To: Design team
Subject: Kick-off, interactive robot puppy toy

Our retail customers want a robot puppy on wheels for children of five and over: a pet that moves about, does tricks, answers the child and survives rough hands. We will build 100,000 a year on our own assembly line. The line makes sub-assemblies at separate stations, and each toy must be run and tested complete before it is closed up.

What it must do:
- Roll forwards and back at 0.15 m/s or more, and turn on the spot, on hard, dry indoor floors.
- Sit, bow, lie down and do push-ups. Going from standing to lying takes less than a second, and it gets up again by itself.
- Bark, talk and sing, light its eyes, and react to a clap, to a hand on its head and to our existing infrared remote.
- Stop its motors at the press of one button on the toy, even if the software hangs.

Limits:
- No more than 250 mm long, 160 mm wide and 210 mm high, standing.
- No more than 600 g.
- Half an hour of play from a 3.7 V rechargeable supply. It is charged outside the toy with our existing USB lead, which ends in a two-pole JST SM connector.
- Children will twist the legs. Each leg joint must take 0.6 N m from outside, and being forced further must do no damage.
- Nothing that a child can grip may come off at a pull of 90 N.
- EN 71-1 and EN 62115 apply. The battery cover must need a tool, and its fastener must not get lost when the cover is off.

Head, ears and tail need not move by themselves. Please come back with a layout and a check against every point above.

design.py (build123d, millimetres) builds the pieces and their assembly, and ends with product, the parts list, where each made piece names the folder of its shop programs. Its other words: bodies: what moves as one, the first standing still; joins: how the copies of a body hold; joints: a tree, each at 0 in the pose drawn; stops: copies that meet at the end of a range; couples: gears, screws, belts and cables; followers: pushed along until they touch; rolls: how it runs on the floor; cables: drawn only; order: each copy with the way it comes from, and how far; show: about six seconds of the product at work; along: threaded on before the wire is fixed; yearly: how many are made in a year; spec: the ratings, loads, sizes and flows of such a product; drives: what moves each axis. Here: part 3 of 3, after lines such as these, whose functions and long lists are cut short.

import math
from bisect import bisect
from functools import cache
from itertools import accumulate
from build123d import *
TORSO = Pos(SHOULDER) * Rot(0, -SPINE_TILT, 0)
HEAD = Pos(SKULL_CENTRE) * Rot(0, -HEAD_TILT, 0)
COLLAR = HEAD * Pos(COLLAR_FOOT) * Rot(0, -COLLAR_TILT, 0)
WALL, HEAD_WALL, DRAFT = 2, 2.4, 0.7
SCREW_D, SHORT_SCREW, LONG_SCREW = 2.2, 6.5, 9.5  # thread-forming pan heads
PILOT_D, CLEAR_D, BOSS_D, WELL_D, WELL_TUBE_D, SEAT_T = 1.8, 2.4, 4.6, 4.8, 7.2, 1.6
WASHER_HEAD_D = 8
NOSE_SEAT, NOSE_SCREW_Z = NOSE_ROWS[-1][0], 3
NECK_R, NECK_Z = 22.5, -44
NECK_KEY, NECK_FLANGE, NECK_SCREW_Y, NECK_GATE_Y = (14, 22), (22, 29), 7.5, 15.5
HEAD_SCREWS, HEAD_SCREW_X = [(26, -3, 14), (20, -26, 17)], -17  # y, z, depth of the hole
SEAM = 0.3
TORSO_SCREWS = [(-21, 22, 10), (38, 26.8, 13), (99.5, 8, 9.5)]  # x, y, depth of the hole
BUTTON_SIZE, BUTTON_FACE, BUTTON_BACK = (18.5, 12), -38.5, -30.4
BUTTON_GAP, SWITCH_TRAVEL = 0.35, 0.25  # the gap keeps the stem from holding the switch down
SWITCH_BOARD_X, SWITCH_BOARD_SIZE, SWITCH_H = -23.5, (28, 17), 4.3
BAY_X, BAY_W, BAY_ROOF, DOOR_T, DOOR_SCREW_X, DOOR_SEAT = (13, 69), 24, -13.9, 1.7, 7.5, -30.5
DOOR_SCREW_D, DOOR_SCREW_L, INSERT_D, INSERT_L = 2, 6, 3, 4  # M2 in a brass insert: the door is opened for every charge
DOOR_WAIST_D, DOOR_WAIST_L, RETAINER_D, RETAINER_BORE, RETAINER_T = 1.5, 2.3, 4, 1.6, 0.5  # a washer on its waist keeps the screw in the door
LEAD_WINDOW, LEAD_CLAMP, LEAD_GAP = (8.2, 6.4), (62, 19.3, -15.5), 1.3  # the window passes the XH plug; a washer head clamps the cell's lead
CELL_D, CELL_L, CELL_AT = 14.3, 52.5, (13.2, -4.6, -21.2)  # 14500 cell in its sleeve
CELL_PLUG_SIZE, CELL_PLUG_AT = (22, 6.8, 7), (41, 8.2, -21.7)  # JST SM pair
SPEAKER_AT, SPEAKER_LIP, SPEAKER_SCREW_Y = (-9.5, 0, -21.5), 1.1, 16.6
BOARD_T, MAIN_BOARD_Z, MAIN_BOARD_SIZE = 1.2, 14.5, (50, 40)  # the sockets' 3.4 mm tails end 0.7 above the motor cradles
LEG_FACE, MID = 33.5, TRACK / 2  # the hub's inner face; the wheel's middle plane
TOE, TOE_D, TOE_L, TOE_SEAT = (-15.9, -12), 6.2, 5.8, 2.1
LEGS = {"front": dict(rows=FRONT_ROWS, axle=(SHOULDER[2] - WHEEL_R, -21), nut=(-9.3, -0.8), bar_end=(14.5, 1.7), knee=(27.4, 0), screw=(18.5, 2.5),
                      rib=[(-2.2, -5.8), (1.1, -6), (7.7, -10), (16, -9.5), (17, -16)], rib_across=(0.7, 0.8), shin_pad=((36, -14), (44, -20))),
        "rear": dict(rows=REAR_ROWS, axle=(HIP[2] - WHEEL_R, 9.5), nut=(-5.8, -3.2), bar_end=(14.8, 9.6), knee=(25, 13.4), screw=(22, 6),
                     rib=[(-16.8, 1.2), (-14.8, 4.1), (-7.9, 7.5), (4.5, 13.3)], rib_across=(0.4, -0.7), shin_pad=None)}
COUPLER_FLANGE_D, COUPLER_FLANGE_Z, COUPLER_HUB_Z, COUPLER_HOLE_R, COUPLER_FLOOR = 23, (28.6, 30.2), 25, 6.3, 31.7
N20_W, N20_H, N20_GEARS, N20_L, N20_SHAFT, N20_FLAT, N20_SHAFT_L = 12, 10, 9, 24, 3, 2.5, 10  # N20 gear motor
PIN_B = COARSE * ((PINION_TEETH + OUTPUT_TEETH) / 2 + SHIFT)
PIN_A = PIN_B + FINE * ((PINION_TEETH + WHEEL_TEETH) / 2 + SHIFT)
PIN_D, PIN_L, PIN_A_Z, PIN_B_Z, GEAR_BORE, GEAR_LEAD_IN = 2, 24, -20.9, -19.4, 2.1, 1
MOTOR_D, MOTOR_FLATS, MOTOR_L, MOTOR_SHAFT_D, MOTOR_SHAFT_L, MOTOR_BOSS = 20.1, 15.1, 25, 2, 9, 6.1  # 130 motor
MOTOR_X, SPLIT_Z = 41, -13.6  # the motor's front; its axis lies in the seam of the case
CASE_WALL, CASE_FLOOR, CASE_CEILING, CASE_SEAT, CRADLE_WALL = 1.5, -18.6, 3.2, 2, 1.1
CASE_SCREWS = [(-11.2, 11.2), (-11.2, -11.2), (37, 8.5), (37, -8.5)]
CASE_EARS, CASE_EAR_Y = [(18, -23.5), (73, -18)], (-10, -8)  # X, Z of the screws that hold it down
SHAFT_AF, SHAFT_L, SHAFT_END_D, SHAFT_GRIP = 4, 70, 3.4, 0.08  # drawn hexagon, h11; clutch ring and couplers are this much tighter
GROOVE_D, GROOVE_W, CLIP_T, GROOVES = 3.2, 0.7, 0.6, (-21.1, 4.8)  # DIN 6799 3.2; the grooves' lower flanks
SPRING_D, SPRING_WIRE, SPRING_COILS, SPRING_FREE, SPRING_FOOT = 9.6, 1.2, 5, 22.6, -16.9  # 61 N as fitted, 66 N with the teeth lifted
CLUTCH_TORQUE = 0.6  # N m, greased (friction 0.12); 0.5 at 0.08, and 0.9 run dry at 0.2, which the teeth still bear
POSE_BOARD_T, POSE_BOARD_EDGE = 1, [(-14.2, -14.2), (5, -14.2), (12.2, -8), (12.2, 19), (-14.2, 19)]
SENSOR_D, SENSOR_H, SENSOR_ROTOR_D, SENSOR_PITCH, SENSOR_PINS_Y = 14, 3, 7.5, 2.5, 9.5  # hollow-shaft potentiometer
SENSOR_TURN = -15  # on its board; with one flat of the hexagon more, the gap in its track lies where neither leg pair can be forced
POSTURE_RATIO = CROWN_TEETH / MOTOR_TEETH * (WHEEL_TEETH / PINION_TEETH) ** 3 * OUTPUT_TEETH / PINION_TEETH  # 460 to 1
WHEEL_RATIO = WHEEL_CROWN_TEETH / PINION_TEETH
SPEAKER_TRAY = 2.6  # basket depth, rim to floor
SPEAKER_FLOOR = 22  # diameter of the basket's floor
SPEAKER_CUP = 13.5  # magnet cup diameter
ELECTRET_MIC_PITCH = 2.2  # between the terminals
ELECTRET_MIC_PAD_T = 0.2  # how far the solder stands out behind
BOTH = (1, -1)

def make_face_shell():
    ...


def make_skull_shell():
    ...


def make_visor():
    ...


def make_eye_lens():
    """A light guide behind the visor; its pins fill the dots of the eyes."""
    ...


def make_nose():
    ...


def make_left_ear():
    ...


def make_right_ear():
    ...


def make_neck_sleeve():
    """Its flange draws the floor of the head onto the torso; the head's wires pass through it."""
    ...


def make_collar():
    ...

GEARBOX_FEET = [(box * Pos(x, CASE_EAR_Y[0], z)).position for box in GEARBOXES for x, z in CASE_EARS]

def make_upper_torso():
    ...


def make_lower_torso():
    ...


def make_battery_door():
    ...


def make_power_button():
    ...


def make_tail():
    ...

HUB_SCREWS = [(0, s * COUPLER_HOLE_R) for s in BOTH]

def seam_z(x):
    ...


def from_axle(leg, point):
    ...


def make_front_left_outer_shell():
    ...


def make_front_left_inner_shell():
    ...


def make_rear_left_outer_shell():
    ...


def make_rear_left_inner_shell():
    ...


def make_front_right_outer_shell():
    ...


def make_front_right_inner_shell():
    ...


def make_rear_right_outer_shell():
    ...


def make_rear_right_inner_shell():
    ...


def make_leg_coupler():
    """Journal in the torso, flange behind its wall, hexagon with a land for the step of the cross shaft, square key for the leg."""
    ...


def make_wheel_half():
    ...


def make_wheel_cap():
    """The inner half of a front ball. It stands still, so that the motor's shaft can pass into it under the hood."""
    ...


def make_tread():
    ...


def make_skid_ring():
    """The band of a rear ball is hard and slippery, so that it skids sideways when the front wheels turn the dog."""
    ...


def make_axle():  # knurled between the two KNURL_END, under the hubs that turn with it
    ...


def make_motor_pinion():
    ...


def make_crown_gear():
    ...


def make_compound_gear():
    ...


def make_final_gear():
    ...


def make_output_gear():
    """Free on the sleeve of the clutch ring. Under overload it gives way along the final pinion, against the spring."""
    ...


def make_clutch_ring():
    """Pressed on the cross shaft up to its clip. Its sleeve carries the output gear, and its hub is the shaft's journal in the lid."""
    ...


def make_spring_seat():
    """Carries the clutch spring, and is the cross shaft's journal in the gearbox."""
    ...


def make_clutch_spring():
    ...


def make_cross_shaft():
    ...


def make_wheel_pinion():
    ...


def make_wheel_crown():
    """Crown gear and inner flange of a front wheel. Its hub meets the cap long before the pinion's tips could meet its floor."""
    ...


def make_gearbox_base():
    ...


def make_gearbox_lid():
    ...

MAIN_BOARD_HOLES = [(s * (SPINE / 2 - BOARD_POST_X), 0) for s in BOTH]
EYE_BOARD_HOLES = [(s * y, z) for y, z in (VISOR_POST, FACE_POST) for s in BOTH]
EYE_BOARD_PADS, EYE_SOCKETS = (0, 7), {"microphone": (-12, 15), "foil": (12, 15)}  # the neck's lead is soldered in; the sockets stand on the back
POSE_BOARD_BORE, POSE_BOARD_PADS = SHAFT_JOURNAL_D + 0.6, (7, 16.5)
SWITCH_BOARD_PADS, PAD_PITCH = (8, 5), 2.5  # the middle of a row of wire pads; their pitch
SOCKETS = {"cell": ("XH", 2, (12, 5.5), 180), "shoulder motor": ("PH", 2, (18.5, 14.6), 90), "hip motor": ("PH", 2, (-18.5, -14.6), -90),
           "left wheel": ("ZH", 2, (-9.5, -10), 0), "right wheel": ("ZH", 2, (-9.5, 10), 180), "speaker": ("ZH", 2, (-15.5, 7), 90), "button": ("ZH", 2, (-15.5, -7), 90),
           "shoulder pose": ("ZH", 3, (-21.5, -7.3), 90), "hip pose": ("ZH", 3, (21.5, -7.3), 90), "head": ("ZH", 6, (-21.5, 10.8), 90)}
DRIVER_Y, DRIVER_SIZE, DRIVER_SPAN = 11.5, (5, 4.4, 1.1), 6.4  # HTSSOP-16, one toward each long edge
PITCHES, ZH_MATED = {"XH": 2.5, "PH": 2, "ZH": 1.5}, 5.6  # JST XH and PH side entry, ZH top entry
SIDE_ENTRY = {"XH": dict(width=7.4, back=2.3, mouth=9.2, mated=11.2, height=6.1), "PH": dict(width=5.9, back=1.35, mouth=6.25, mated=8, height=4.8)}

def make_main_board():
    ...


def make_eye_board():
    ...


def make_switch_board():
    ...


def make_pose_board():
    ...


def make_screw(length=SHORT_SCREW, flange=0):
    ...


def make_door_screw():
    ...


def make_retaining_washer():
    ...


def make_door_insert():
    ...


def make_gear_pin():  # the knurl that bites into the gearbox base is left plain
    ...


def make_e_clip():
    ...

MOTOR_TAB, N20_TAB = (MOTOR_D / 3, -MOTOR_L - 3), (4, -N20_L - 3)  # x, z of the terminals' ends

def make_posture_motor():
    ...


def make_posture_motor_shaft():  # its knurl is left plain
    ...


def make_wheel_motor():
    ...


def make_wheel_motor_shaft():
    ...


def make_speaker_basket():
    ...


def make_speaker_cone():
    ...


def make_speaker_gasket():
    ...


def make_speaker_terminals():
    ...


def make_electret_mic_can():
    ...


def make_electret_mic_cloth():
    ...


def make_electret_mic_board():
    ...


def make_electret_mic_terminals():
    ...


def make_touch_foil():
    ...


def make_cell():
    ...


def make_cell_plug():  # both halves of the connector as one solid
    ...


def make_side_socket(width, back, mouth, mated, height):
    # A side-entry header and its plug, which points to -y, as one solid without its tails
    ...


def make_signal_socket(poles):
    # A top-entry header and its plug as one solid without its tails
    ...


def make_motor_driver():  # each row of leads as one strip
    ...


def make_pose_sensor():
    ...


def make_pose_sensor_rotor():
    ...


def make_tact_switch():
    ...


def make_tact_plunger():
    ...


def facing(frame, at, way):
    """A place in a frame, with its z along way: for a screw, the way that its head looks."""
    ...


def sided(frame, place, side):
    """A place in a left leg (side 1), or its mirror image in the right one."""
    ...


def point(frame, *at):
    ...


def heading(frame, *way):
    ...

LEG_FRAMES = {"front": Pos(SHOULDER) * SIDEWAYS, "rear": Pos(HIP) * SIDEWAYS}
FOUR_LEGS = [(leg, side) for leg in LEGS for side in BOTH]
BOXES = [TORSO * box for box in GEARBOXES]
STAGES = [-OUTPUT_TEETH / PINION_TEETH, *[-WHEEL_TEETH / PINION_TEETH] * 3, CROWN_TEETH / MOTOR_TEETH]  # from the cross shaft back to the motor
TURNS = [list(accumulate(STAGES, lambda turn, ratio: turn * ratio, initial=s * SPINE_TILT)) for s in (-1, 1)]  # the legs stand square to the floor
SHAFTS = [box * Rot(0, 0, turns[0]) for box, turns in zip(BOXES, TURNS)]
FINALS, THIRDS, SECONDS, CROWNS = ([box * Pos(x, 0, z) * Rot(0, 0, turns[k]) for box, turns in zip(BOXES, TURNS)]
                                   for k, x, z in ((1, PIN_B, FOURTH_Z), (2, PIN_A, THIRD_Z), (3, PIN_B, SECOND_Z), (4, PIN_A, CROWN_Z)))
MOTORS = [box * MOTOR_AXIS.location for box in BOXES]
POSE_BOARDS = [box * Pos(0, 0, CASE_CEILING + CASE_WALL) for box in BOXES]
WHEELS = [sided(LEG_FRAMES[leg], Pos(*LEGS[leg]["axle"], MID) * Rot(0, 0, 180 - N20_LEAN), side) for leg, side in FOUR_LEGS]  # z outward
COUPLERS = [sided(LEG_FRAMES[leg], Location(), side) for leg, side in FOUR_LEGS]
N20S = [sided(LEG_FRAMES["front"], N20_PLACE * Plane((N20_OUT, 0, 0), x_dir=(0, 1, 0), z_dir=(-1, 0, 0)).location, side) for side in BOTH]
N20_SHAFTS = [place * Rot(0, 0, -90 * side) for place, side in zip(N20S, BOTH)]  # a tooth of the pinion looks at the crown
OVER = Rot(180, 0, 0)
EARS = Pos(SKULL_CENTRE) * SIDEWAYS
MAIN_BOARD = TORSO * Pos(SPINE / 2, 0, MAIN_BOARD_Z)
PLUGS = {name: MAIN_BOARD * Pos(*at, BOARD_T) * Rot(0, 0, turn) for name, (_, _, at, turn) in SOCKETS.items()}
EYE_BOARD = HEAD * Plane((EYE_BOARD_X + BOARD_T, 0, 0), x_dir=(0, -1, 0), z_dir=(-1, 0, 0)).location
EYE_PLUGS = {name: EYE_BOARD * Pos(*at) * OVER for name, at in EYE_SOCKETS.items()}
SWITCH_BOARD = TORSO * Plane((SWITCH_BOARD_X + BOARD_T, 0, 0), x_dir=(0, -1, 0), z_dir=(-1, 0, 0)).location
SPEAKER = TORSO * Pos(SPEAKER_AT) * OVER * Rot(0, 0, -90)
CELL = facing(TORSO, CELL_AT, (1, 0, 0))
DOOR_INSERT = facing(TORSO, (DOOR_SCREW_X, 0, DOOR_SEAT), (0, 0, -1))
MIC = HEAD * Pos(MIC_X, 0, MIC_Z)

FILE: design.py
SCREWS = {  # where they sit, by what they fasten
    "nose": [facing(HEAD, (NOSE_SEAT + SEAT_T, 0, NOSE_SCREW_Z), (1, 0, 0))],
    "eye board": [facing(EYE_BOARD, (*at, 0), (0, 0, -1)) for at in EYE_BOARD_HOLES],
    "neck": [facing(HEAD, (0, s * NECK_SCREW_Y, NECK_Z - WALL), (0, 0, -1)) for s in BOTH],
    "main board": [MAIN_BOARD * Pos(*at, BOARD_T) for at in MAIN_BOARD_HOLES],
    "gearbox feet": [TORSO * Pos(at.X, at.Y, CASE_EAR_Y[1]) for at in GEARBOX_FEET],
    **{f"case {i}": [facing(box, (*at, SPLIT_Z - CASE_SEAT), (0, 0, -1)) for at in CASE_SCREWS] for i, box in enumerate(BOXES, 1)},
    **{f"pose board {i}": [board * Pos(*at, POSE_BOARD_T) for at in CASE_SCREWS[:2]] for i, board in enumerate(POSE_BOARDS, 1)},
    **{f"leg {i}": [sided(LEG_FRAMES[leg], Pos(at) * OVER, side) for at in ((*LEGS[leg]["screw"], seam_z(LEGS[leg]["screw"][0]) - SEAT_T), (*from_axle(leg, TOE), MID - TOE_SEAT))]
       for i, (leg, side) in enumerate(FOUR_LEGS, 1)}}
LONG_SCREWS = {
    "head": [facing(HEAD, (HEAD_SCREW_X + SEAT_T, s * y, z), (1, 0, 0)) for y, z, _ in HEAD_SCREWS for s in BOTH],
    "torso": [facing(TORSO, (x, s * y, SEAM - SEAT_T), (0, 0, -1)) for x, y, _ in TORSO_SCREWS for s in BOTH],
    **{f"coupler {i}": [place * Pos(*at, COUPLER_FLOOR) * OVER for at in HUB_SCREWS] for i, place in enumerate(COUPLERS, 1)}}
WASHER_SCREWS = [*(TORSO * Pos(SPEAKER_AT) * Pos(0, s * SPEAKER_SCREW_Y, SPEAKER_LIP) for s in BOTH), TORSO * Pos(LEAD_CLAMP) * Pos(0, 0, LEAD_GAP)]


def sockets(series, poles):
    return [name for name, kind in SOCKETS.items() if kind[:2] == (series, poles)]


if __name__ == "__main__":
    screw, long_screw, washer_screw = make_screw(), make_screw(LONG_SCREW), make_screw(flange=WASHER_HEAD_D)
    base, lid, pin, clip, pose_board = make_gearbox_base(), make_gearbox_lid(), make_gear_pin(), make_e_clip(), make_pose_board()
    motor, motor_shaft, pinion, crown, compound, final = (make_posture_motor(), make_posture_motor_shaft(), make_motor_pinion(), make_crown_gear(),
                                                          make_compound_gear(), make_final_gear())
    shaft, output, ring, spring, seat = make_cross_shaft(), make_output_gear(), make_clutch_ring(), make_clutch_spring(), make_spring_seat()
    sensor, rotor, driver = make_pose_sensor(), make_pose_sensor_rotor(), make_motor_driver()
    coupler, half, tread, axle, cap, wheel_crown = make_leg_coupler(), make_wheel_half(), make_tread(), make_axle(), make_wheel_cap(), make_wheel_crown()
    n20, n20_shaft, wheel_pinion, skid_ring = make_wheel_motor(), make_wheel_motor_shaft(), make_wheel_pinion(), make_skid_ring()
    motor_socket, signal_socket = make_side_socket(**SIDE_ENTRY["PH"]), {poles: make_signal_socket(poles) for poles in (2, 3, 6)}
    assembly = Compound(children=[
        TORSO * make_lower_torso(),  # Lower torso-1
        TORSO * make_upper_torso(),  # Upper torso-1
        TORSO * make_battery_door(),  # Battery door-1
        TORSO * make_power_button(),  # Power button-1
        TORSO * make_tail(),  # Tail-1
        COLLAR * make_collar(),  # Collar-1
        HEAD * make_face_shell(),  # Face shell-1
        HEAD * make_skull_shell(),  # Skull shell-1
        HEAD * make_visor(),  # Visor-1
        HEAD * make_eye_lens(),  # Eye lens-1
        HEAD * make_nose(),  # Nose-1
        HEAD * make_neck_sleeve(),  # Neck sleeve-1
        EARS * make_left_ear(),  # Left ear-1
        EARS * make_right_ear(),  # Right ear-1
        LEG_FRAMES["front"] * make_front_left_outer_shell(),  # Front left outer shell-1
        LEG_FRAMES["front"] * make_front_left_inner_shell(),  # Front left inner shell-1
        LEG_FRAMES["front"] * make_front_right_outer_shell(),  # Front right outer shell-1
        LEG_FRAMES["front"] * make_front_right_inner_shell(),  # Front right inner shell-1
        LEG_FRAMES["rear"] * make_rear_left_outer_shell(),  # Rear left outer shell-1
        LEG_FRAMES["rear"] * make_rear_left_inner_shell(),  # Rear left inner shell-1
        LEG_FRAMES["rear"] * make_rear_right_outer_shell(),  # Rear right outer shell-1
        LEG_FRAMES["rear"] * make_rear_right_inner_shell(),  # Rear right inner shell-1
        *[place * coupler for place in COUPLERS],  # Leg coupler
        *[place * half for place in WHEELS + [wheel * OVER for wheel in WHEELS[2:]]],  # Wheel half
        *[place * tread for place in WHEELS[:2]],  # Tread
        *[place * skid_ring for place in WHEELS[2:]],  # Skid ring
        *[place * axle for place in WHEELS],  # Axle
        *[place * OVER * cap for place in WHEELS[:2]],  # Wheel cap
        *[place * OVER * wheel_crown for place in WHEELS[:2]],  # Wheel crown
        *[place * n20 for place in N20S],  # Wheel motor
        *[place * n20_shaft for place in N20_SHAFTS],  # Wheel motor shaft
        *[place * Pos(0, 0, N20_SHAFT_L - 3.8) * wheel_pinion for place in N20_SHAFTS],  # Wheel pinion
        *[place * base for place in BOXES],  # Gearbox base
        *[place * lid for place in BOXES],  # Gearbox lid
        *[place * Pos(x, 0, z) * pin for place in BOXES for x, z in ((PIN_A, PIN_A_Z), (PIN_B, PIN_B_Z))],  # Gear pin
        *[place * motor for place in MOTORS],  # Posture motor
        *[place * motor_shaft for place in MOTORS],  # Posture motor shaft
        *[place * Pos(0, 0, MOTOR_SHAFT_L - 4.3) * Rot(0, 0, 90 - turns[5]) * pinion for place, turns in zip(MOTORS, TURNS)],  # Motor pinion
        *[place * crown for place in CROWNS],  # Crown gear
        *[place * compound for place in SECONDS + THIRDS],  # Compound gear
        *[place * final for place in FINALS],  # Final gear
        *[place * output for place in SHAFTS],  # Output gear
        *[place * shaft for place in SHAFTS],  # Cross shaft
        *[place * ring for place in SHAFTS],  # Clutch ring
        *[place * Pos(0, 0, SPRING_FOOT) * spring for place in SHAFTS],  # Clutch spring
        *[place * seat for place in SHAFTS],  # Spring seat
        *[place * Pos(0, 0, z + (GROOVE_W - CLIP_T) / 2) * clip for place in SHAFTS for z in GROOVES],  # E-clip
        *[place * pose_board for place in POSE_BOARDS],  # Pose board
        *[place * Pos(0, 0, POSE_BOARD_T) * Rot(0, 0, SENSOR_TURN) * sensor for place in POSE_BOARDS],  # Pose sensor
        *[place * Pos(0, 0, CASE_CEILING + CASE_WALL + POSE_BOARD_T) * rotor for place in SHAFTS],  # Pose sensor rotor
        MAIN_BOARD * make_main_board(),  # Main board-1
        *[MAIN_BOARD * Pos(0, s * DRIVER_Y, BOARD_T) * driver for s in BOTH],  # Motor driver
        PLUGS["cell"] * make_side_socket(**SIDE_ENTRY["XH"]),  # Power socket-1
        *[PLUGS[name] * motor_socket for name in sockets("PH", 2)],  # Motor socket
        *[place * signal_socket[2] for place in [*(PLUGS[name] for name in sockets("ZH", 2)), *EYE_PLUGS.values()]],  # Two-pole socket
        *[PLUGS[name] * signal_socket[3] for name in sockets("ZH", 3)],  # Three-pole socket
        PLUGS["head"] * signal_socket[6],  # Head socket-1
        EYE_BOARD * make_eye_board(),  # Eye board-1
        SWITCH_BOARD * make_switch_board(),  # Switch board-1
        SWITCH_BOARD * Pos(0, 0, BOARD_T) * make_tact_switch(),  # Tact switch-1
        SWITCH_BOARD * Pos(0, 0, BOARD_T) * make_tact_plunger(),  # Tact plunger-1
        SPEAKER * make_speaker_basket(),  # Speaker basket-1
        SPEAKER * make_speaker_cone(),  # Speaker cone-1
        SPEAKER * make_speaker_gasket(),  # Speaker gasket-1
        SPEAKER * make_speaker_terminals(),  # Speaker terminals-1
        MIC * make_electret_mic_can(),  # Microphone can-1
        MIC * make_electret_mic_cloth(),  # Microphone cloth-1
        MIC * make_electret_mic_board(),  # Microphone board-1
        MIC * make_electret_mic_terminals(),  # Microphone terminals-1
        HEAD * make_touch_foil(),  # Touch foil-1
        CELL * make_cell(),  # Cell-1

        TORSO * Pos(CELL_PLUG_AT) * make_cell_plug(),  # Cell plug-1
        DOOR_INSERT * make_door_insert(),  # Door insert-1
        DOOR_INSERT * make_retaining_washer(),  # Retaining washer-1
        DOOR_INSERT * Pos(0, 0, RETAINER_T + SEAT_T) * make_door_screw(),  # Door screw-1
        *[place * screw for places in SCREWS.values() for place in places],  # Screw
        *[place * long_screw for places in LONG_SCREWS.values() for place in places],  # Long screw
        *[place * washer_screw for place in WASHER_SCREWS],  # Washer screw
    ])


# ================================================================ product
def made(name, material, finish, **more):
    return {name: {"folder": name.lower().replace(" ", "_"), "material": material, "finish": finish, **more}}


def copies(names, *numbers):
    return [f"{name}-{n}" for name in names.split(", ") for n in numbers or (1,)]


def screws(what):
    name, table = ("Screw", SCREWS) if what in SCREWS else ("Long screw", LONG_SCREWS)
    return [f"{name}-{n}" for n, use in enumerate((use for use, places in table.items() for _ in places), 1) if use == what]


def put(what, frame=None, way=(0, 0, 1), travel=20):
    return {"put": what if isinstance(what, list) else [what], **({"from": heading(frame, *way), "travel": travel} if frame else {})}


def group(name, *steps):
    return {"group": name, "steps": list(steps)}


WHITE, BLACK, NATURAL = "#f1f0f6 plastic", "#141414 plastic", "#efe9d8 plastic"
LEG_NAMES = [f"{leg} {'left' if side > 0 else 'right'}" for leg, side in FOUR_LEGS]
SHELLS = [[f"{name.capitalize()} {half} shell-1" for half in ("inner", "outer")] for name in LEG_NAMES]
BANDS = copies("Tread, Skid ring", 1, 2)
AXES = ["shoulder", "hip"]
GEARS = ["final gear", "third gear", "second gear", "crown gear", "motor"]
SOCKET_COPIES = ["Power socket-1", *copies("Motor socket, Three-pole socket", 1, 2), *copies("Two-pole socket", 1, 2, 3, 4), "Head socket-1"]
EYE_SOCKET_COPIES, DRIVER_COPIES = copies("Two-pole socket", 5, 6), copies("Motor driver", 1, 2)
MOTOR_130, MOTOR_N20 = "small brushed DC motor 130, 3.7 V, 13000 rpm, knurled shaft", "micro metal gear motor N20, 3 V, 300 rpm"
LOUDSPEAKER, CAPSULE = "small loudspeaker 28 x 5, 8 ohm, 0.5 W", "electret microphone capsule 6 x 2.7, solder pads, -42 dB"
TACT = "tactile switch 6 x 6 x 4.3, surface mount, 1.6 N"
POTENTIOMETER = f"hollow-shaft potentiometer {SENSOR_D} x {SENSOR_H}, 10 kohm linear over 330 degrees, endless, push-fit hexagon bore {SHAFT_AF}"

PIECES = {}
for name in ["Lower torso", "Upper torso", "Battery door", "Face shell", "Skull shell", "Neck sleeve", "Left ear", "Right ear", "Wheel half", "Wheel cap",
             *(copy[:-2] for pair in SHELLS for copy in pair)]:
    PIECES |= made(name, "ABS", WHITE)
for name in ("Motor pinion", "Crown gear", "Compound gear", "Final gear", "Clutch ring", "Spring seat", "Wheel pinion", "Wheel crown"):
    PIECES |= made(name, "acetal (POM)", NATURAL)
for name in ("Main board", "Eye board", "Switch board", "Pose board"):
    PIECES |= made(name, "FR4", "green")
PIECES |= {
    **made("Power button", "ABS", BLACK), **made("Nose", "ABS", BLACK), **made("Collar", "ABS", "#3f9fdc paint"),
    **made("Visor", "PC", "#170c0c plastic"), **made("Eye lens", "SAN", "#ffc48a plastic"),
    **made("Tail", "TPE", BLACK), **made("Tread", "TPE", BLACK), **made("Skid ring", "acetal (POM)", BLACK),
    **made("Gearbox base", "ABS", "#d9d6c8 plastic"), **made("Gearbox lid", "ABS", "#d9d6c8 plastic"),
    **made("Output gear", "PA6", NATURAL), **made("Leg coupler", "PA6", NATURAL),
    **made("Cross shaft", "free-cutting steel 11SMnPb30", "zinc steel"), **made("Axle", "cold-heading steel C10C", "zinc steel"),
    **made("Clutch spring", "spring steel", "steel"),
    "Posture motor": {"bought": MOTOR_130, "material": "steel", "finish": "zinc steel", "grams": 16.6},
    "Posture motor shaft": {"bought": MOTOR_130, "material": "steel", "finish": "steel", "grams": 0.3},
    "Wheel motor": {"bought": MOTOR_N20, "material": "steel", "finish": "zinc steel", "grams": 8.5},
    "Wheel motor shaft": {"bought": MOTOR_N20, "material": "steel", "finish": "steel", "grams": 1.5},
    "Pose sensor": {"bought": POTENTIOMETER, "material": "pa6", "finish": "black plastic", "grams": 0.6},
    "Pose sensor rotor": {"bought": POTENTIOMETER, "material": "pa6", "finish": "white plastic", "grams": 0.1},
    "Motor driver": {"bought": "dual H-bridge HR8833 with current limit, HTSSOP-16", "material": "epoxy", "finish": "black plastic", "grams": 0.06},
    "Tact switch": {"bought": TACT, "material": "pa6", "finish": "black plastic", "grams": 0.25},
    "Tact plunger": {"bought": TACT, "material": "pom", "finish": "grey plastic", "grams": 0.03},
    "Speaker basket": {"bought": LOUDSPEAKER, "material": "zinc steel", "finish": "zinc steel", "grams": 5.2},
    "Speaker cone": {"bought": LOUDSPEAKER, "material": "paper or polyester film", "finish": "black", "grams": 0.16, "flexible": True},
    "Speaker gasket": {"bought": LOUDSPEAKER, "material": "grey board", "finish": "grey", "grams": 0.08},
    "Speaker terminals": {"bought": LOUDSPEAKER, "material": "epoxy board with solder pads", "finish": "green", "grams": 0.03},
    "Microphone can": {"bought": CAPSULE, "material": "aluminium", "finish": "aluminium", "grams": 0.16},
    "Microphone cloth": {"bought": CAPSULE, "material": "polyester cloth", "finish": "black", "grams": 0.001},
    "Microphone board": {"bought": CAPSULE, "material": "glass epoxy board", "finish": "green", "grams": 0.084},
    "Microphone terminals": {"bought": CAPSULE, "material": "tinned copper", "finish": "tin", "grams": 0.004},
    "Touch foil": {"bought": "self-adhesive copper foil 20 x 18", "material": "copper", "finish": "copper", "grams": 0.2, "flexible": True},
    "Cell": {"bought": "lithium-ion cell 14500, 3.7 V, 0.8 Ah, 3 A, with protection board, thermistor and lead", "material": "steel", "finish": "#2a8fd4 plastic", "grams": 20},
    "Cell plug": {"bought": "latching wire connector JST SM, 2 poles, 3 A, mated pair", "material": "pa6", "finish": "black plastic", "grams": 1},
    **{name: {"bought": f"header JST {kind} with keyed plug", "material": "pa6", "finish": "white plastic", "grams": grams} for name, kind, grams in (
        ("Power socket", "XH, 2 poles, 3 A, side entry", 0.6), ("Motor socket", "PH, 2 poles, 2 A, side entry", 0.3),
        ("Two-pole socket", "ZH, 2 poles, 1 A", 0.1), ("Three-pole socket", "ZH, 3 poles, 1 A", 0.15), ("Head socket", "ZH, 6 poles, 1 A", 0.3))},
    "Gear pin": {"bought": f"hardened gear pin {PIN_D} x {PIN_L}, knurled at one end", "material": "steel", "finish": "steel", "grams": 0.6},
    "Door screw": {"bought": f"captive pan head screw M{DOOR_SCREW_D} x {DOOR_SCREW_L}, waisted", "material": "steel", "finish": "zinc steel", "grams": 0.25,
                   "threads": [{"male": True, "d": DOOR_SCREW_D, "pitch": 0.4, "from": [0, 0, -DOOR_WAIST_L], "to": [0, 0, -DOOR_SCREW_L]}]},
    "Retaining washer": {"bought": f"nylon retaining washer for M{DOOR_SCREW_D}", "material": "pa6", "finish": "white plastic", "grams": 0.01, "flexible": True},
    "Door insert": {"bought": f"INSERT M{DOOR_SCREW_D}x{INSERT_L}"},
    "E-clip": {"bought": f"DIN6799 {GROOVE_D}", "flexible": True},
    "Screw": {"bought": f"TAPPING {SCREW_D}x{SHORT_SCREW}"}, "Long screw": {"bought": f"TAPPING {SCREW_D}x{LONG_SCREW}"},
    "Washer screw": {"bought": f"washer-head screw for plastics {SCREW_D} x {SHORT_SCREW}", "material": "steel", "finish": "zinc steel", "grams": 0.5,
                     "threads": [{"male": True, "d": SCREW_D, "pitch": -1, "from": [0, 0, 0], "to": [0, 0, -SHORT_SCREW]}]}}

BODIES, JOINTS, COUPLES, DRIVES, ORDER = {"torso": [], "button": ["Power button-1"], "plunger": ["Tact plunger-1"]}, [], [], [], []
JOINS = [["Tail-1", "Upper torso-1", "snap"], ["Touch foil-1", "Skull shell-1", "glue"], ["Microphone can-1", "Face shell-1", "glue"],
         ["Tact switch-1", "Switch board-1", "solder"],
         ["Door insert-1", "Lower torso-1", "press"],  # its knurl is sunk in hot
         *([copy, "Main board-1", "solder"] for copy in DRIVER_COPIES + SOCKET_COPIES), *([socket, "Eye board-1", "solder"] for socket in EYE_SOCKET_COPIES)]

# Front and rear legs swing in one plane, so each pair has its whole range once the other has made room. The front paws' half turn ends 2 degrees short of the rear hubs.
# Forced by hand, the front legs end at the ears and the rear hubs, and the rear legs at the front hubs, from below or over the back.
SWINGS = [{"range": [-85, 95], "after": {"hip": -60}}, {"range": [-90, 70], "after": {"shoulder": 50}}]
for i, (leg, axis, box, swing) in enumerate(zip(LEGS, AXES, BOXES, SWINGS), 1):
    # A leg pair: motor, pinion, crown gear, two compound gears, final gear, output gear, clutch ring, cross shaft, couplers, legs.
    pair, train = (2 * i - 1, 2 * i), [f"Output gear-{i}", f"Final gear-{i}", f"Compound gear-{i + 2}", f"Compound gear-{i}", f"Crown gear-{i}", f"Motor pinion-{i}"]
    BODIES[f"{leg} legs"] = [*copies("Output gear, Cross shaft, Clutch ring, Clutch spring, Spring seat, Pose sensor rotor", i), *copies("E-clip, Leg coupler", *pair),
                             *(copy for n in pair for copy in SHELLS[n - 1] + screws(f"leg {n}") + screws(f"coupler {n}"))]
    JOINTS.append({"name": axis, "type": "hinge", "on": "torso", "moves": f"{leg} legs", "at": point(box, 0, 0, 0), "axis": [0, 1, 0], **swing})
    for k, (part, place) in enumerate(zip(GEARS, (FINALS, THIRDS, SECONDS, CROWNS, MOTORS))):
        name, way = f"{axis} {part}", heading(box, 1, 0, 0) if part == "motor" else heading(box, 0, 0, 1)
        BODIES[name] = [train[k + 1]] + [f"Posture motor shaft-{i}"] * (part == "motor")
        JOINTS.append({"name": name, "type": "hinge", "on": "torso", "moves": name, "at": point(place[i - 1], 0, 0, 0), "axis": way})
        COUPLES.append({"follows": name, "drive": f"{axis} {GEARS[k - 1]}" if k else axis, "ratio": STAGES[k] * (1 if k else way[1]), "between": [train[k + 1], train[k]]})
    # The motor gives 0.7 mN m running and 1.6 mN m at its driver's limit of 0.91 A; the gears pass 65 % of it.
    # Sitting puts 0.26 N m on the hip, 0.35 mN m at the motor: its brushes hold 0.3, and the position loop adds the rest with under 0.2 A.
    DRIVES.append({"joint": axis, "by": copies("Posture motor, Posture motor shaft", i), "rated": round(0.0007 * POSTURE_RATIO * 0.65, 2), "peak": round(0.0016 * POSTURE_RATIO * 0.65, 2),
                   "speed": 130, "brake": False})
    # Pinion and pins hold by their knurls. Clutch ring and couplers drive by their hexagons, without play; a coupler's flange keeps it on.
    JOINS += [[f"Motor pinion-{i}", f"Posture motor shaft-{i}", "press"], *([f"Gear pin-{n}", f"Gearbox base-{i}", "press"] for n in pair),
              *([copy, f"Cross shaft-{i}", "press"] for copy in copies("Clutch ring, Pose sensor rotor", i) + copies("Leg coupler", *pair)),
              *([f"E-clip-{n}", f"Cross shaft-{i}", "snap"] for n in pair), [f"Pose sensor-{i}", f"Pose board-{i}", "solder"]]
    # The clutch is greased and shut between its two clips in a bench press, so that no spring acts on the case. Gears and journals are greased as they go in.
    # A sensor comes set to mid-travel, and goes on with the steps of the shaft looking one flat further toward the motor than its terminals; the shaft is then run back, steps up.
    ORDER += [
        group(f"{axis} motor", put(copies("Posture motor, Posture motor shaft", i)), put(train[5], MOTORS[i - 1], travel=8)),
        group(f"{axis} clutch", put(f"Cross shaft-{i}"), put(f"E-clip-{pair[1]}", SHAFTS[i - 1], (-1, 0, 0), 8),
              *(put(copy, box, (0, 0, -1), 45) for copy in copies("Clutch ring, Output gear, Clutch spring, Spring seat", i)), put(f"E-clip-{pair[0]}", SHAFTS[i - 1], (-1, 0, 0), 8)),
        group(f"{axis} sensor", put(f"Pose board-{i}"), put(copies("Pose sensor, Pose sensor rotor", i), box, travel=8)),
        group(f"{axis} gearbox", put(f"Gearbox base-{i}"), put(copies("Gear pin", *pair), box), put(train[4], box, travel=26), put(f"@{axis} motor", box),
              *(put(copy, box, travel=26) for copy in train[3:0:-1]), put(f"@{axis} clutch", box, travel=45), put(f"Gearbox lid-{i}", box, travel=52),
              put(screws(f"case {i}"), box, (0, 0, -1), 12), put(f"@{axis} sensor", box, travel=35), put(screws(f"pose board {i}"), box, travel=10))]
    for n in pair:
        name, wheel, driven = LEG_NAMES[n - 1], WHEELS[n - 1], leg == "front"
        flange = f"Wheel crown-{n}" if driven else f"Wheel half-{n + 2}"
        BODIES[f"{name} wheel"] = [flange, BANDS[n - 1], *copies("Wheel half, Axle", n)]
        JOINTS.append({"name": f"{name} wheel", "type": "hinge", "on": f"{leg} legs", "moves": f"{name} wheel", "at": point(wheel, 0, 0, 0), "axis": [0, -1, 0]})
        JOINS += [[flange, f"Axle-{n}", "press"], [f"Wheel half-{n}", f"Axle-{n}", "press"]]  # on the knurl; the two shut the band in
        ORDER.append(group(f"{name} wheel", put(flange), put(f"Axle-{n}", wheel, travel=30), put(BANDS[n - 1], wheel, travel=22), put(f"Wheel half-{n}", wheel, travel=22)))
        inside = []
        if driven:
            BODIES["front legs"] += copies("Wheel motor, Wheel cap", n)
            BODIES[f"{name} motor"] = copies("Wheel motor shaft, Wheel pinion", n)
            JOINTS.append({"name": f"{name} motor", "type": "hinge", "on": "front legs", "moves": f"{name} motor", "at": point(N20S[n - 1], 0, 0, 0), "axis": heading(wheel, 1, 0, 0)})
            COUPLES.append({"follows": f"{name} motor", "drive": f"{name} wheel", "ratio": heading(wheel, 0, 0, 1)[1] * WHEEL_RATIO,
                            "between": [f"Wheel pinion-{n}", flange]})
            # 10 mN m running and 19 mN m at the driver's limit of 0.36 A, at 80 %. At rest the bridge is open, so that the dog can be pushed along.
            DRIVES.append({"joint": f"{name} wheel", "by": copies("Wheel motor, Wheel motor shaft", n), "rated": round(0.01 * WHEEL_RATIO * 0.8, 3), "peak": round(0.019 * WHEEL_RATIO * 0.8, 3),
                           "speed": 690, "brake": False})
            JOINS.append([f"Wheel pinion-{n}", f"Wheel motor shaft-{n}", "press"])
            ORDER.append(group(f"{name} motor", put(copies("Wheel motor, Wheel motor shaft", n)), put(f"Wheel pinion-{n}", N20S[n - 1], travel=8)))
            # The motor comes with its lead; the plug goes out through the window of the inner shell, and later through the coupler's.
            inside = [put(f"Wheel cap-{n}", wheel), put(f"@{name} motor", wheel)]
        ORDER.append(group(f"{name} leg", put(SHELLS[n - 1][0]), *inside, put(f"@{name} wheel", wheel, travel=25), put(SHELLS[n - 1][1], wheel, travel=28),
                           put(screws(f"leg {n}"), wheel, (0, 0, -1)), put(f"Leg coupler-{n}", wheel, (0, 0, -1), 10), put(screws(f"coupler {n}"), wheel, (0, 0, -1), 15)))
    ORDER.append(group(f"{leg} set", put(f"@{axis} gearbox"), *(put(f"@{LEG_NAMES[n - 1]} leg", WHEELS[n - 1]) for n in pair)))

JOINTS += [{"name": name, "type": "slide", "on": "torso", "moves": name, "at": point(TORSO, x, 0, 0), "axis": heading(TORSO, 1, 0, 0), "range": [0, travel]}
           for name, x, travel in (("button", BUTTON_BACK, BUTTON_GAP + SWITCH_TRAVEL), ("plunger", SWITCH_BOARD_X - SWITCH_H, SWITCH_TRAVEL))]
FORWARD, BACK, BELOW = (-1, 0, 0), (1, 0, 0), (0, 0, -1)
ORDER += [
    group("eye board", put("Eye board-1"), put(EYE_SOCKET_COPIES, HEAD, BACK, 8)),
    group("door", put("Battery door-1"), put("Retaining washer-1", TORSO, travel=5)),
    group("eyes", put("Visor-1"), put("Eye lens-1", HEAD, BACK, 30)),
    group("skull", put("Skull shell-1"), {"put": ["Touch foil-1"], "path": [[3 * v for v in heading(HEAD, -0.5, 0, -1)], [55 * v for v in heading(HEAD, *FORWARD)]]},
          put("Neck sleeve-1", HEAD, FORWARD, 35), put("Left ear-1", HEAD, (0, -1, 0), 15), put("Right ear-1", HEAD, (0, 1, 0), 15)),
    group("head", put("Face shell-1"), put("Nose-1", HEAD, FORWARD, 12), put(screws("nose"), HEAD, BACK, 60), put("@eyes", HEAD, FORWARD, 50),
          put("@eye board", HEAD, BACK, 25), put(screws("eye board"), HEAD, BACK, 30), put(copies("Microphone can, Microphone cloth, Microphone board, Microphone terminals"), HEAD, BACK, 12), put("@skull", HEAD, BACK, 45),
          put(screws("head"), HEAD, BACK, 65)),
    group("back", put("Upper torso-1"),
          {"put": ["Tail-1"], "turn": {"at": point(TORSO, 97, 0, 28), "axis": [0, -1, 0], "angle": 70}, "path": [[60 * v for v in heading(TORSO, -0.35, 0, -1)]]},
          put("Collar-1", COLLAR, travel=12), put("@head", HEAD), put(screws("neck"), HEAD, BELOW, 30)),
    group("switch", put("Switch board-1"), put(copies("Tact switch, Tact plunger"), SWITCH_BOARD, travel=8), put("Power button-1", SWITCH_BOARD, travel=12)),
    group("controller", put("Main board-1"), put(DRIVER_COPIES + SOCKET_COPIES, TORSO, travel=8)),
    put("Lower torso-1"), put("Door insert-1", TORSO, BELOW, 12),
    put(copies("Speaker basket, Speaker cone, Speaker gasket, Speaker terminals"), TORSO, travel=30), put(copies("Washer screw", 1, 2, 3), TORSO, travel=32), put("@switch", TORSO),
    *({"put": [f"@{leg} set"], "path": [[30 * v for v in heading(TORSO, 0, 0, 1)], [aside, 0, 0], [0, 0, 60]]} for leg, aside in (("front", -20), ("rear", 28))),
    put(screws("gearbox feet"), TORSO, travel=35),
    put("@controller", TORSO), put(screws("main board"), TORSO, travel=15), put("@back", TORSO, travel=40), put(screws("torso"), TORSO, BELOW, 45),
    put(copies("Cell, Cell plug"), TORSO, BELOW, 25),
    {"put": ["@door"], "turn": {"at": point(TORSO, BAY_X[1] + 1.2, 0, -30.2), "axis": [0, -1, 0], "angle": 25},
     "path": [[3.2 * v for v in heading(TORSO, -1, 0, -0.4)], [15 * v for v in heading(TORSO, *BELOW)]]},
    put("Door screw-1", TORSO, BELOW, 12)]  # its thread winds through the washer, which then stays on its waist


def harness(d, colours, *stations):
    """Wires side by side. A station is a body, a frame, the middle of the row there, the step from wire to wire and, at an end, the way they run."""
    cables = []
    for k, colour in enumerate(colours):
        at = [Vector(point(frame, *(Vector(middle) + Vector(step) * (k - (len(colours) - 1) / 2)))) for _, frame, middle, step, *_ in stations]
        ways = [heading(frame, *way[0]) if way else heading(Location(), *((at[i + 1] - at[i]).normalized() + (at[i] - at[i - 1]).normalized()))
                for i, (_, frame, _, _, *way) in enumerate(stations)]
        cables.append({"d": d, "finish": f"{colour} plastic", "through": [[station[0], list(p), way] for station, p, way in zip(stations, at, ways)]})
    return cables


def along(frame, *stations, body="torso"):
    return [(body, frame, *station) for station in stations]


def upright_plug(place, way=1):
    """The wires leave a ZH plug and bend over, to its +y (way 1) or -y (-1)."""
    step = (PITCHES["ZH"], 0, 0)
    return along(place, ((0, 0, ZH_MATED), step, (0, 0, 1)), ((0, way * PLUG_BEND_R, ZH_MATED + PLUG_BEND_R), step, (0, way, 0)))


def plug(name, way=1):
    """Where the wires leave a plug on the main board."""
    series = SOCKETS[name][0]
    if series == "ZH":
        return upright_plug(PLUGS[name], way)
    size = SIDE_ENTRY[series]
    return along(PLUGS[name], ((0, -size["mated"], size["height"] / 2), (PITCHES[series], 0, 0), (0, -1, 0)))


def eye_plug(name, poles=2):
    """Where the wires enter a plug behind the eye board; a single one takes the first pole."""
    return along(EYE_PLUGS[name], (((poles - 2) * PITCHES["ZH"] / 2, 0, ZH_MATED), (PITCHES["ZH"], 0, 0), BELOW))


CELL_WIRE, POWER_WIRE, MOTOR_WIRE, SIGNAL_WIRE = 1.5, 1.1, 0.8, 0.7  # 22, 26, 28 and 30 AWG
PAIR, PAD_STEP = ("red", "black"), (PAD_PITCH, 0, 0)
PLUG_FRAME, PLUG_END, PLUG_BEND_R = TORSO * Pos(CELL_PLUG_AT), CELL_PLUG_SIZE[0] / 2, 2.4
SERVICE_LOOP = [(0, 0, -30), (18, 0, -19), (31, 0, 0), (20, 0, 19)]  # in the skull; it draws out through the neck, so that the lead is plugged in with the torso open
FOIL_LOOP = [(13, -10, 24), (24, -11, 8), (19, -11, -10), (5, -11, -5), (-2, -11, 12)]  # the foil is plugged in before the skull goes on
BAY_LOOP = [((62, 10, -16), (-4, 0, 0)), ((67, 4.5, -22), (-2, 0, 0)), ((62.5, 3, -27.5), (-1.5, 2, 0))]  # lets the cell's plug be lifted out of the bay and parted
CABLES = [
    *harness(CELL_WIRE, PAIR, *along(TORSO * Pos(CELL_AT), ((2.5, CELL_D / 2, 0), (0, 0, 1.6), (1, 1, 0)), ((9, 11.5, -0.3), (0, 0, 1.9))),
             *along(PLUG_FRAME, ((-PLUG_END, 0, 0), (0, 0, 2.5), BACK))),
    *harness(CELL_WIRE, PAIR, *plug("cell"), *along(TORSO, ((52.5, 22.3, 14.5), (-2.2, 0, 0)), ((55.5, 25, 4), (-1.8, 0, 0)), ((61, 24.6, -9.5), (-4.6, 0, 0))),
             *along(TORSO * Pos(LEAD_CLAMP), *(((0, y, LEAD_GAP / 2), (-BOSS_D - CELL_WIRE - 0.1, 0, 0), (0, -1, 0)) for y in (1, -3))),
             *along(TORSO, *BAY_LOOP), *along(PLUG_FRAME, ((PLUG_END, 0, 0), (0, 2.5, 0), FORWARD))),
    *harness(SIGNAL_WIRE, PAIR, *plug("speaker"), *along(TORSO, *((at, (0, 0.8, 0)) for at in ((13, 2, 22.5), (4, -2, 15.5), (-11.5, -2.5, 15), (-18, -1, 5)))),
             *along(SPEAKER, ((0, -(SPEAKER_FLOOR + SPEAKER_CUP) / 4, -SPEAKER_TRAY - 1.3), (SPEAKER_CUP / 5, 0, 0), (0, 0, 1)))),
    *harness(SIGNAL_WIRE, PAIR, *plug("button"), *along(TORSO, *((at, (0, 0.8, 0)) for at in ((14, -12.5, 23.5), (3, -16, 17), (-8, -14, 13.5), (-15.5, -10, 7.5)))),
             *along(SWITCH_BOARD, ((*SWITCH_BOARD_PADS, 0), (-PAD_PITCH, 0, 0), (0, 0, 1)))),
    *harness(SIGNAL_WIRE, ("red", "yellow", "black"), *plug("shoulder pose"), *along(TORSO, ((10, -11, 21.7), (-0.8, 0.6, 0)), ((7.2, -10.5, 17.2), (-1.8, 0, 0))),
             *along(POSE_BOARDS[0], ((*POSE_BOARD_PADS, POSE_BOARD_T), (-PAD_PITCH, 0, 0), BELOW))),
    *harness(SIGNAL_WIRE, ("red", "yellow", "black"), *plug("hip pose", -1), *along(TORSO, ((70.5, -3.5, 19.5), (0, 0.5, -1.4))),
             *along(POSE_BOARDS[1], ((*POSE_BOARD_PADS, 0), (-PAD_PITCH, 0, 0), (0, 0, 1)))),
    *harness(SIGNAL_WIRE, ("red", "black", "orange", "yellow", "green", "blue"), *plug("head"),
             *along(TORSO, ((7, 7, 19.5), (0, 0.75, 0)), ((-5, 1.5, 17.5), (0, 0.75, 0))),
             *along(HEAD, ((0, 0, NECK_Z), (0, 0.75, 0)), *((at, (0, 0.75, 0)) for at in SERVICE_LOOP), ((2, 0, 10), (0, 1.5, 0))),
             *along(EYE_BOARD, ((*EYE_BOARD_PADS, 0), (-PAD_PITCH, 0, 0), (0, 0, 1)))),
    *harness(SIGNAL_WIRE, PAIR, *along(MIC, ((0, 0, -ELECTRET_MIC_PAD_T), (ELECTRET_MIC_PITCH, 0, 0), BELOW), ((0, 0, -4), (1.6, 0, 0)), ((-1, 8, -16), (0, -1.2, 0))),
             *eye_plug("microphone")),
    *harness(SIGNAL_WIRE, ["white"], *along(HEAD, ((20, -7, 35.4), PAD_STEP, (-0.8, 0, -0.6)), *((at, PAD_STEP) for at in FOIL_LOOP)), *eye_plug("foil", 1))]
for axis, box, motor_place in zip(AXES, BOXES, MOTORS):
    CABLES += harness(POWER_WIRE, PAIR, *plug(f"{axis} motor"), *along(box, ((73.3, 15.5, -15.4), (1.2, 0.6, -0.6)), ((74, 3.8, -14.3), (1, -11.5, 0))),
                      *along(motor_place, ((0, 0, MOTOR_TAB[1]), (-2 * MOTOR_TAB[0], 0, 0), (0, 0, 1))))
SLACK_LOOP = [((27, 19, 20), 1), ((16, 23.1, 15.8), 1), ((4, 23, 16.5), 1), ((-6, 21.8, 15), 1), ((-8.5, 22, 8.5), 1)]  # in the torso
DOWN_THE_LEG = [((-COUPLER_HOLE_R, 0, COUPLER_FLANGE_Z[0] + 0.4), 1), ((-COUPLER_HOLE_R, 0, LEG_FACE + WALL), 1)]
PAST_THE_BOSSES = [((0, 0, 44), 1), ((9, 1, 45), 3.5), ((17, 1.4, 45.3), 12.4)]
for side, name, n20_place in zip(BOTH, ("left wheel", "right wheel"), N20S):
    CABLES += harness(MOTOR_WIRE, PAIR, *plug(name, -1), *along(TORSO, *(((x, -side * y, z), (0, -0.7 * step, -0.7 * side * step)) for (x, y, z), step in SLACK_LOOP)),
                      *along(LEG_FRAMES["front"], *(((x, y, side * z), (0, step, 0), (0, 0, side)) for (x, y, z), step in DOWN_THE_LEG),
                             *(((x, y, side * z), (0, step, 0)) for (x, y, z), step in PAST_THE_BOSSES), body="front legs"),
                      *along(n20_place, ((0, 0, N20_TAB[1]), (-2 * N20_TAB[0], 0, 0), (-0.5, 0, 0.9)), body="front legs"))

product = {
    "name": "Stunt robot puppy", "yearly": 100000,
    "pieces": PIECES, "bodies": BODIES, "joins": JOINS, "joints": JOINTS, "couples": COUPLES, "drives": DRIVES, "order": ORDER,
    # Rail VCC: 3.7 V from the protected cell, 1.2 A in play and 2.9 A at most, by 22 AWG through the 3 A latching plug, the 3 A socket and a resettable fuse (1.5 A hold, 3 A trip).
    # Two HR8833 carry one leg pair and one wheel each. They keep their own dead time, free-wheel through their own diodes, and limit the current by a shunt for each bridge.
    # Shoulder and hip motors: 0.5 A running, limited to 0.91 A; a 26 AWG pair each. Wheel motors: 0.2 A running, limited to 0.36 A; a 28 AWG pair each, through the couplers with a slack loop.
    # The ATtiny3217 reads all four shunts, and switches off a motor that stays at its limit for half a second.
    # Speaker: 0.35 A at most from the bridge output of the WTN6170 voice chip, which holds 170 s of speech and song; one pair.
    # Rail AWAKE: 3.7 V, 30 mA, switched by a MOSFET. Pose sensors: two analogue inputs, 0.3 degrees a step, which close the position loops and keep the ranges; three wires each.
    # Head: six wires through the neck for AWAKE, ground, eye LEDs (20 mA), infrared receiver, microphone and touch foil; receiver and microphone lie behind RC filters.
    # Chest button: one pair. It wakes the controller; pressed again, it clears a flip-flop on VCC, which holds both drivers' enable low through a diode, whatever the controller does, and the controller drops AWAKE.
    # Only a pulse from the controller's start-up code, sent once the button is let go, sets the flip-flop again. After a reset by the watchdog that code first waits for a new press.
    # Without AWAKE, also after a reset by the watchdog, the drivers sleep and all motor leads are open.
    "cables": CABLES,
    "stops": [{"joint": "button", "at": 0, "between": ["Power button-1", "Lower torso-1"]}, {"joint": "plunger", "at": SWITCH_TRAVEL, "between": ["Tact plunger-1", "Tact switch-1"]},
              {"joint": "button", "at": BUTTON_GAP + SWITCH_TRAVEL, "between": ["Power button-1", "Tact plunger-1"]}],
    "followers": [{"joint": "plunger", "between": ["Tact plunger-1", "Power button-1"], "toward": -1}],  # the switch's own dome returns it
    "rolls": {"along": [-1, 0, 0], "wheels": [[f"{name} wheel", band] for name, band in zip(LEG_NAMES, BANDS)]},
    "show": [{"light": True, "seconds": 0.5}, {"move": {"roll": 200}, "seconds": 1.6},
             {"move": {"shoulder": 54, "hip": -61}, "seconds": 1}, {"move": {"shoulder": 0, "hip": 0}, "seconds": 1},
             {"move": {"hip": 55}, "seconds": 0.9}, {"move": {"hip": 0}, "seconds": 0.9}, {"move": {"roll": 0}, "seconds": 1.6}],
    "spec": {"size": [225, 140, 188], "grams": 520, "volts": 3.7, "run_hours": 0.5,
             "loads": [{"joint": axis, "newton_metres": CLUTCH_TORQUE} for axis in AXES]}}
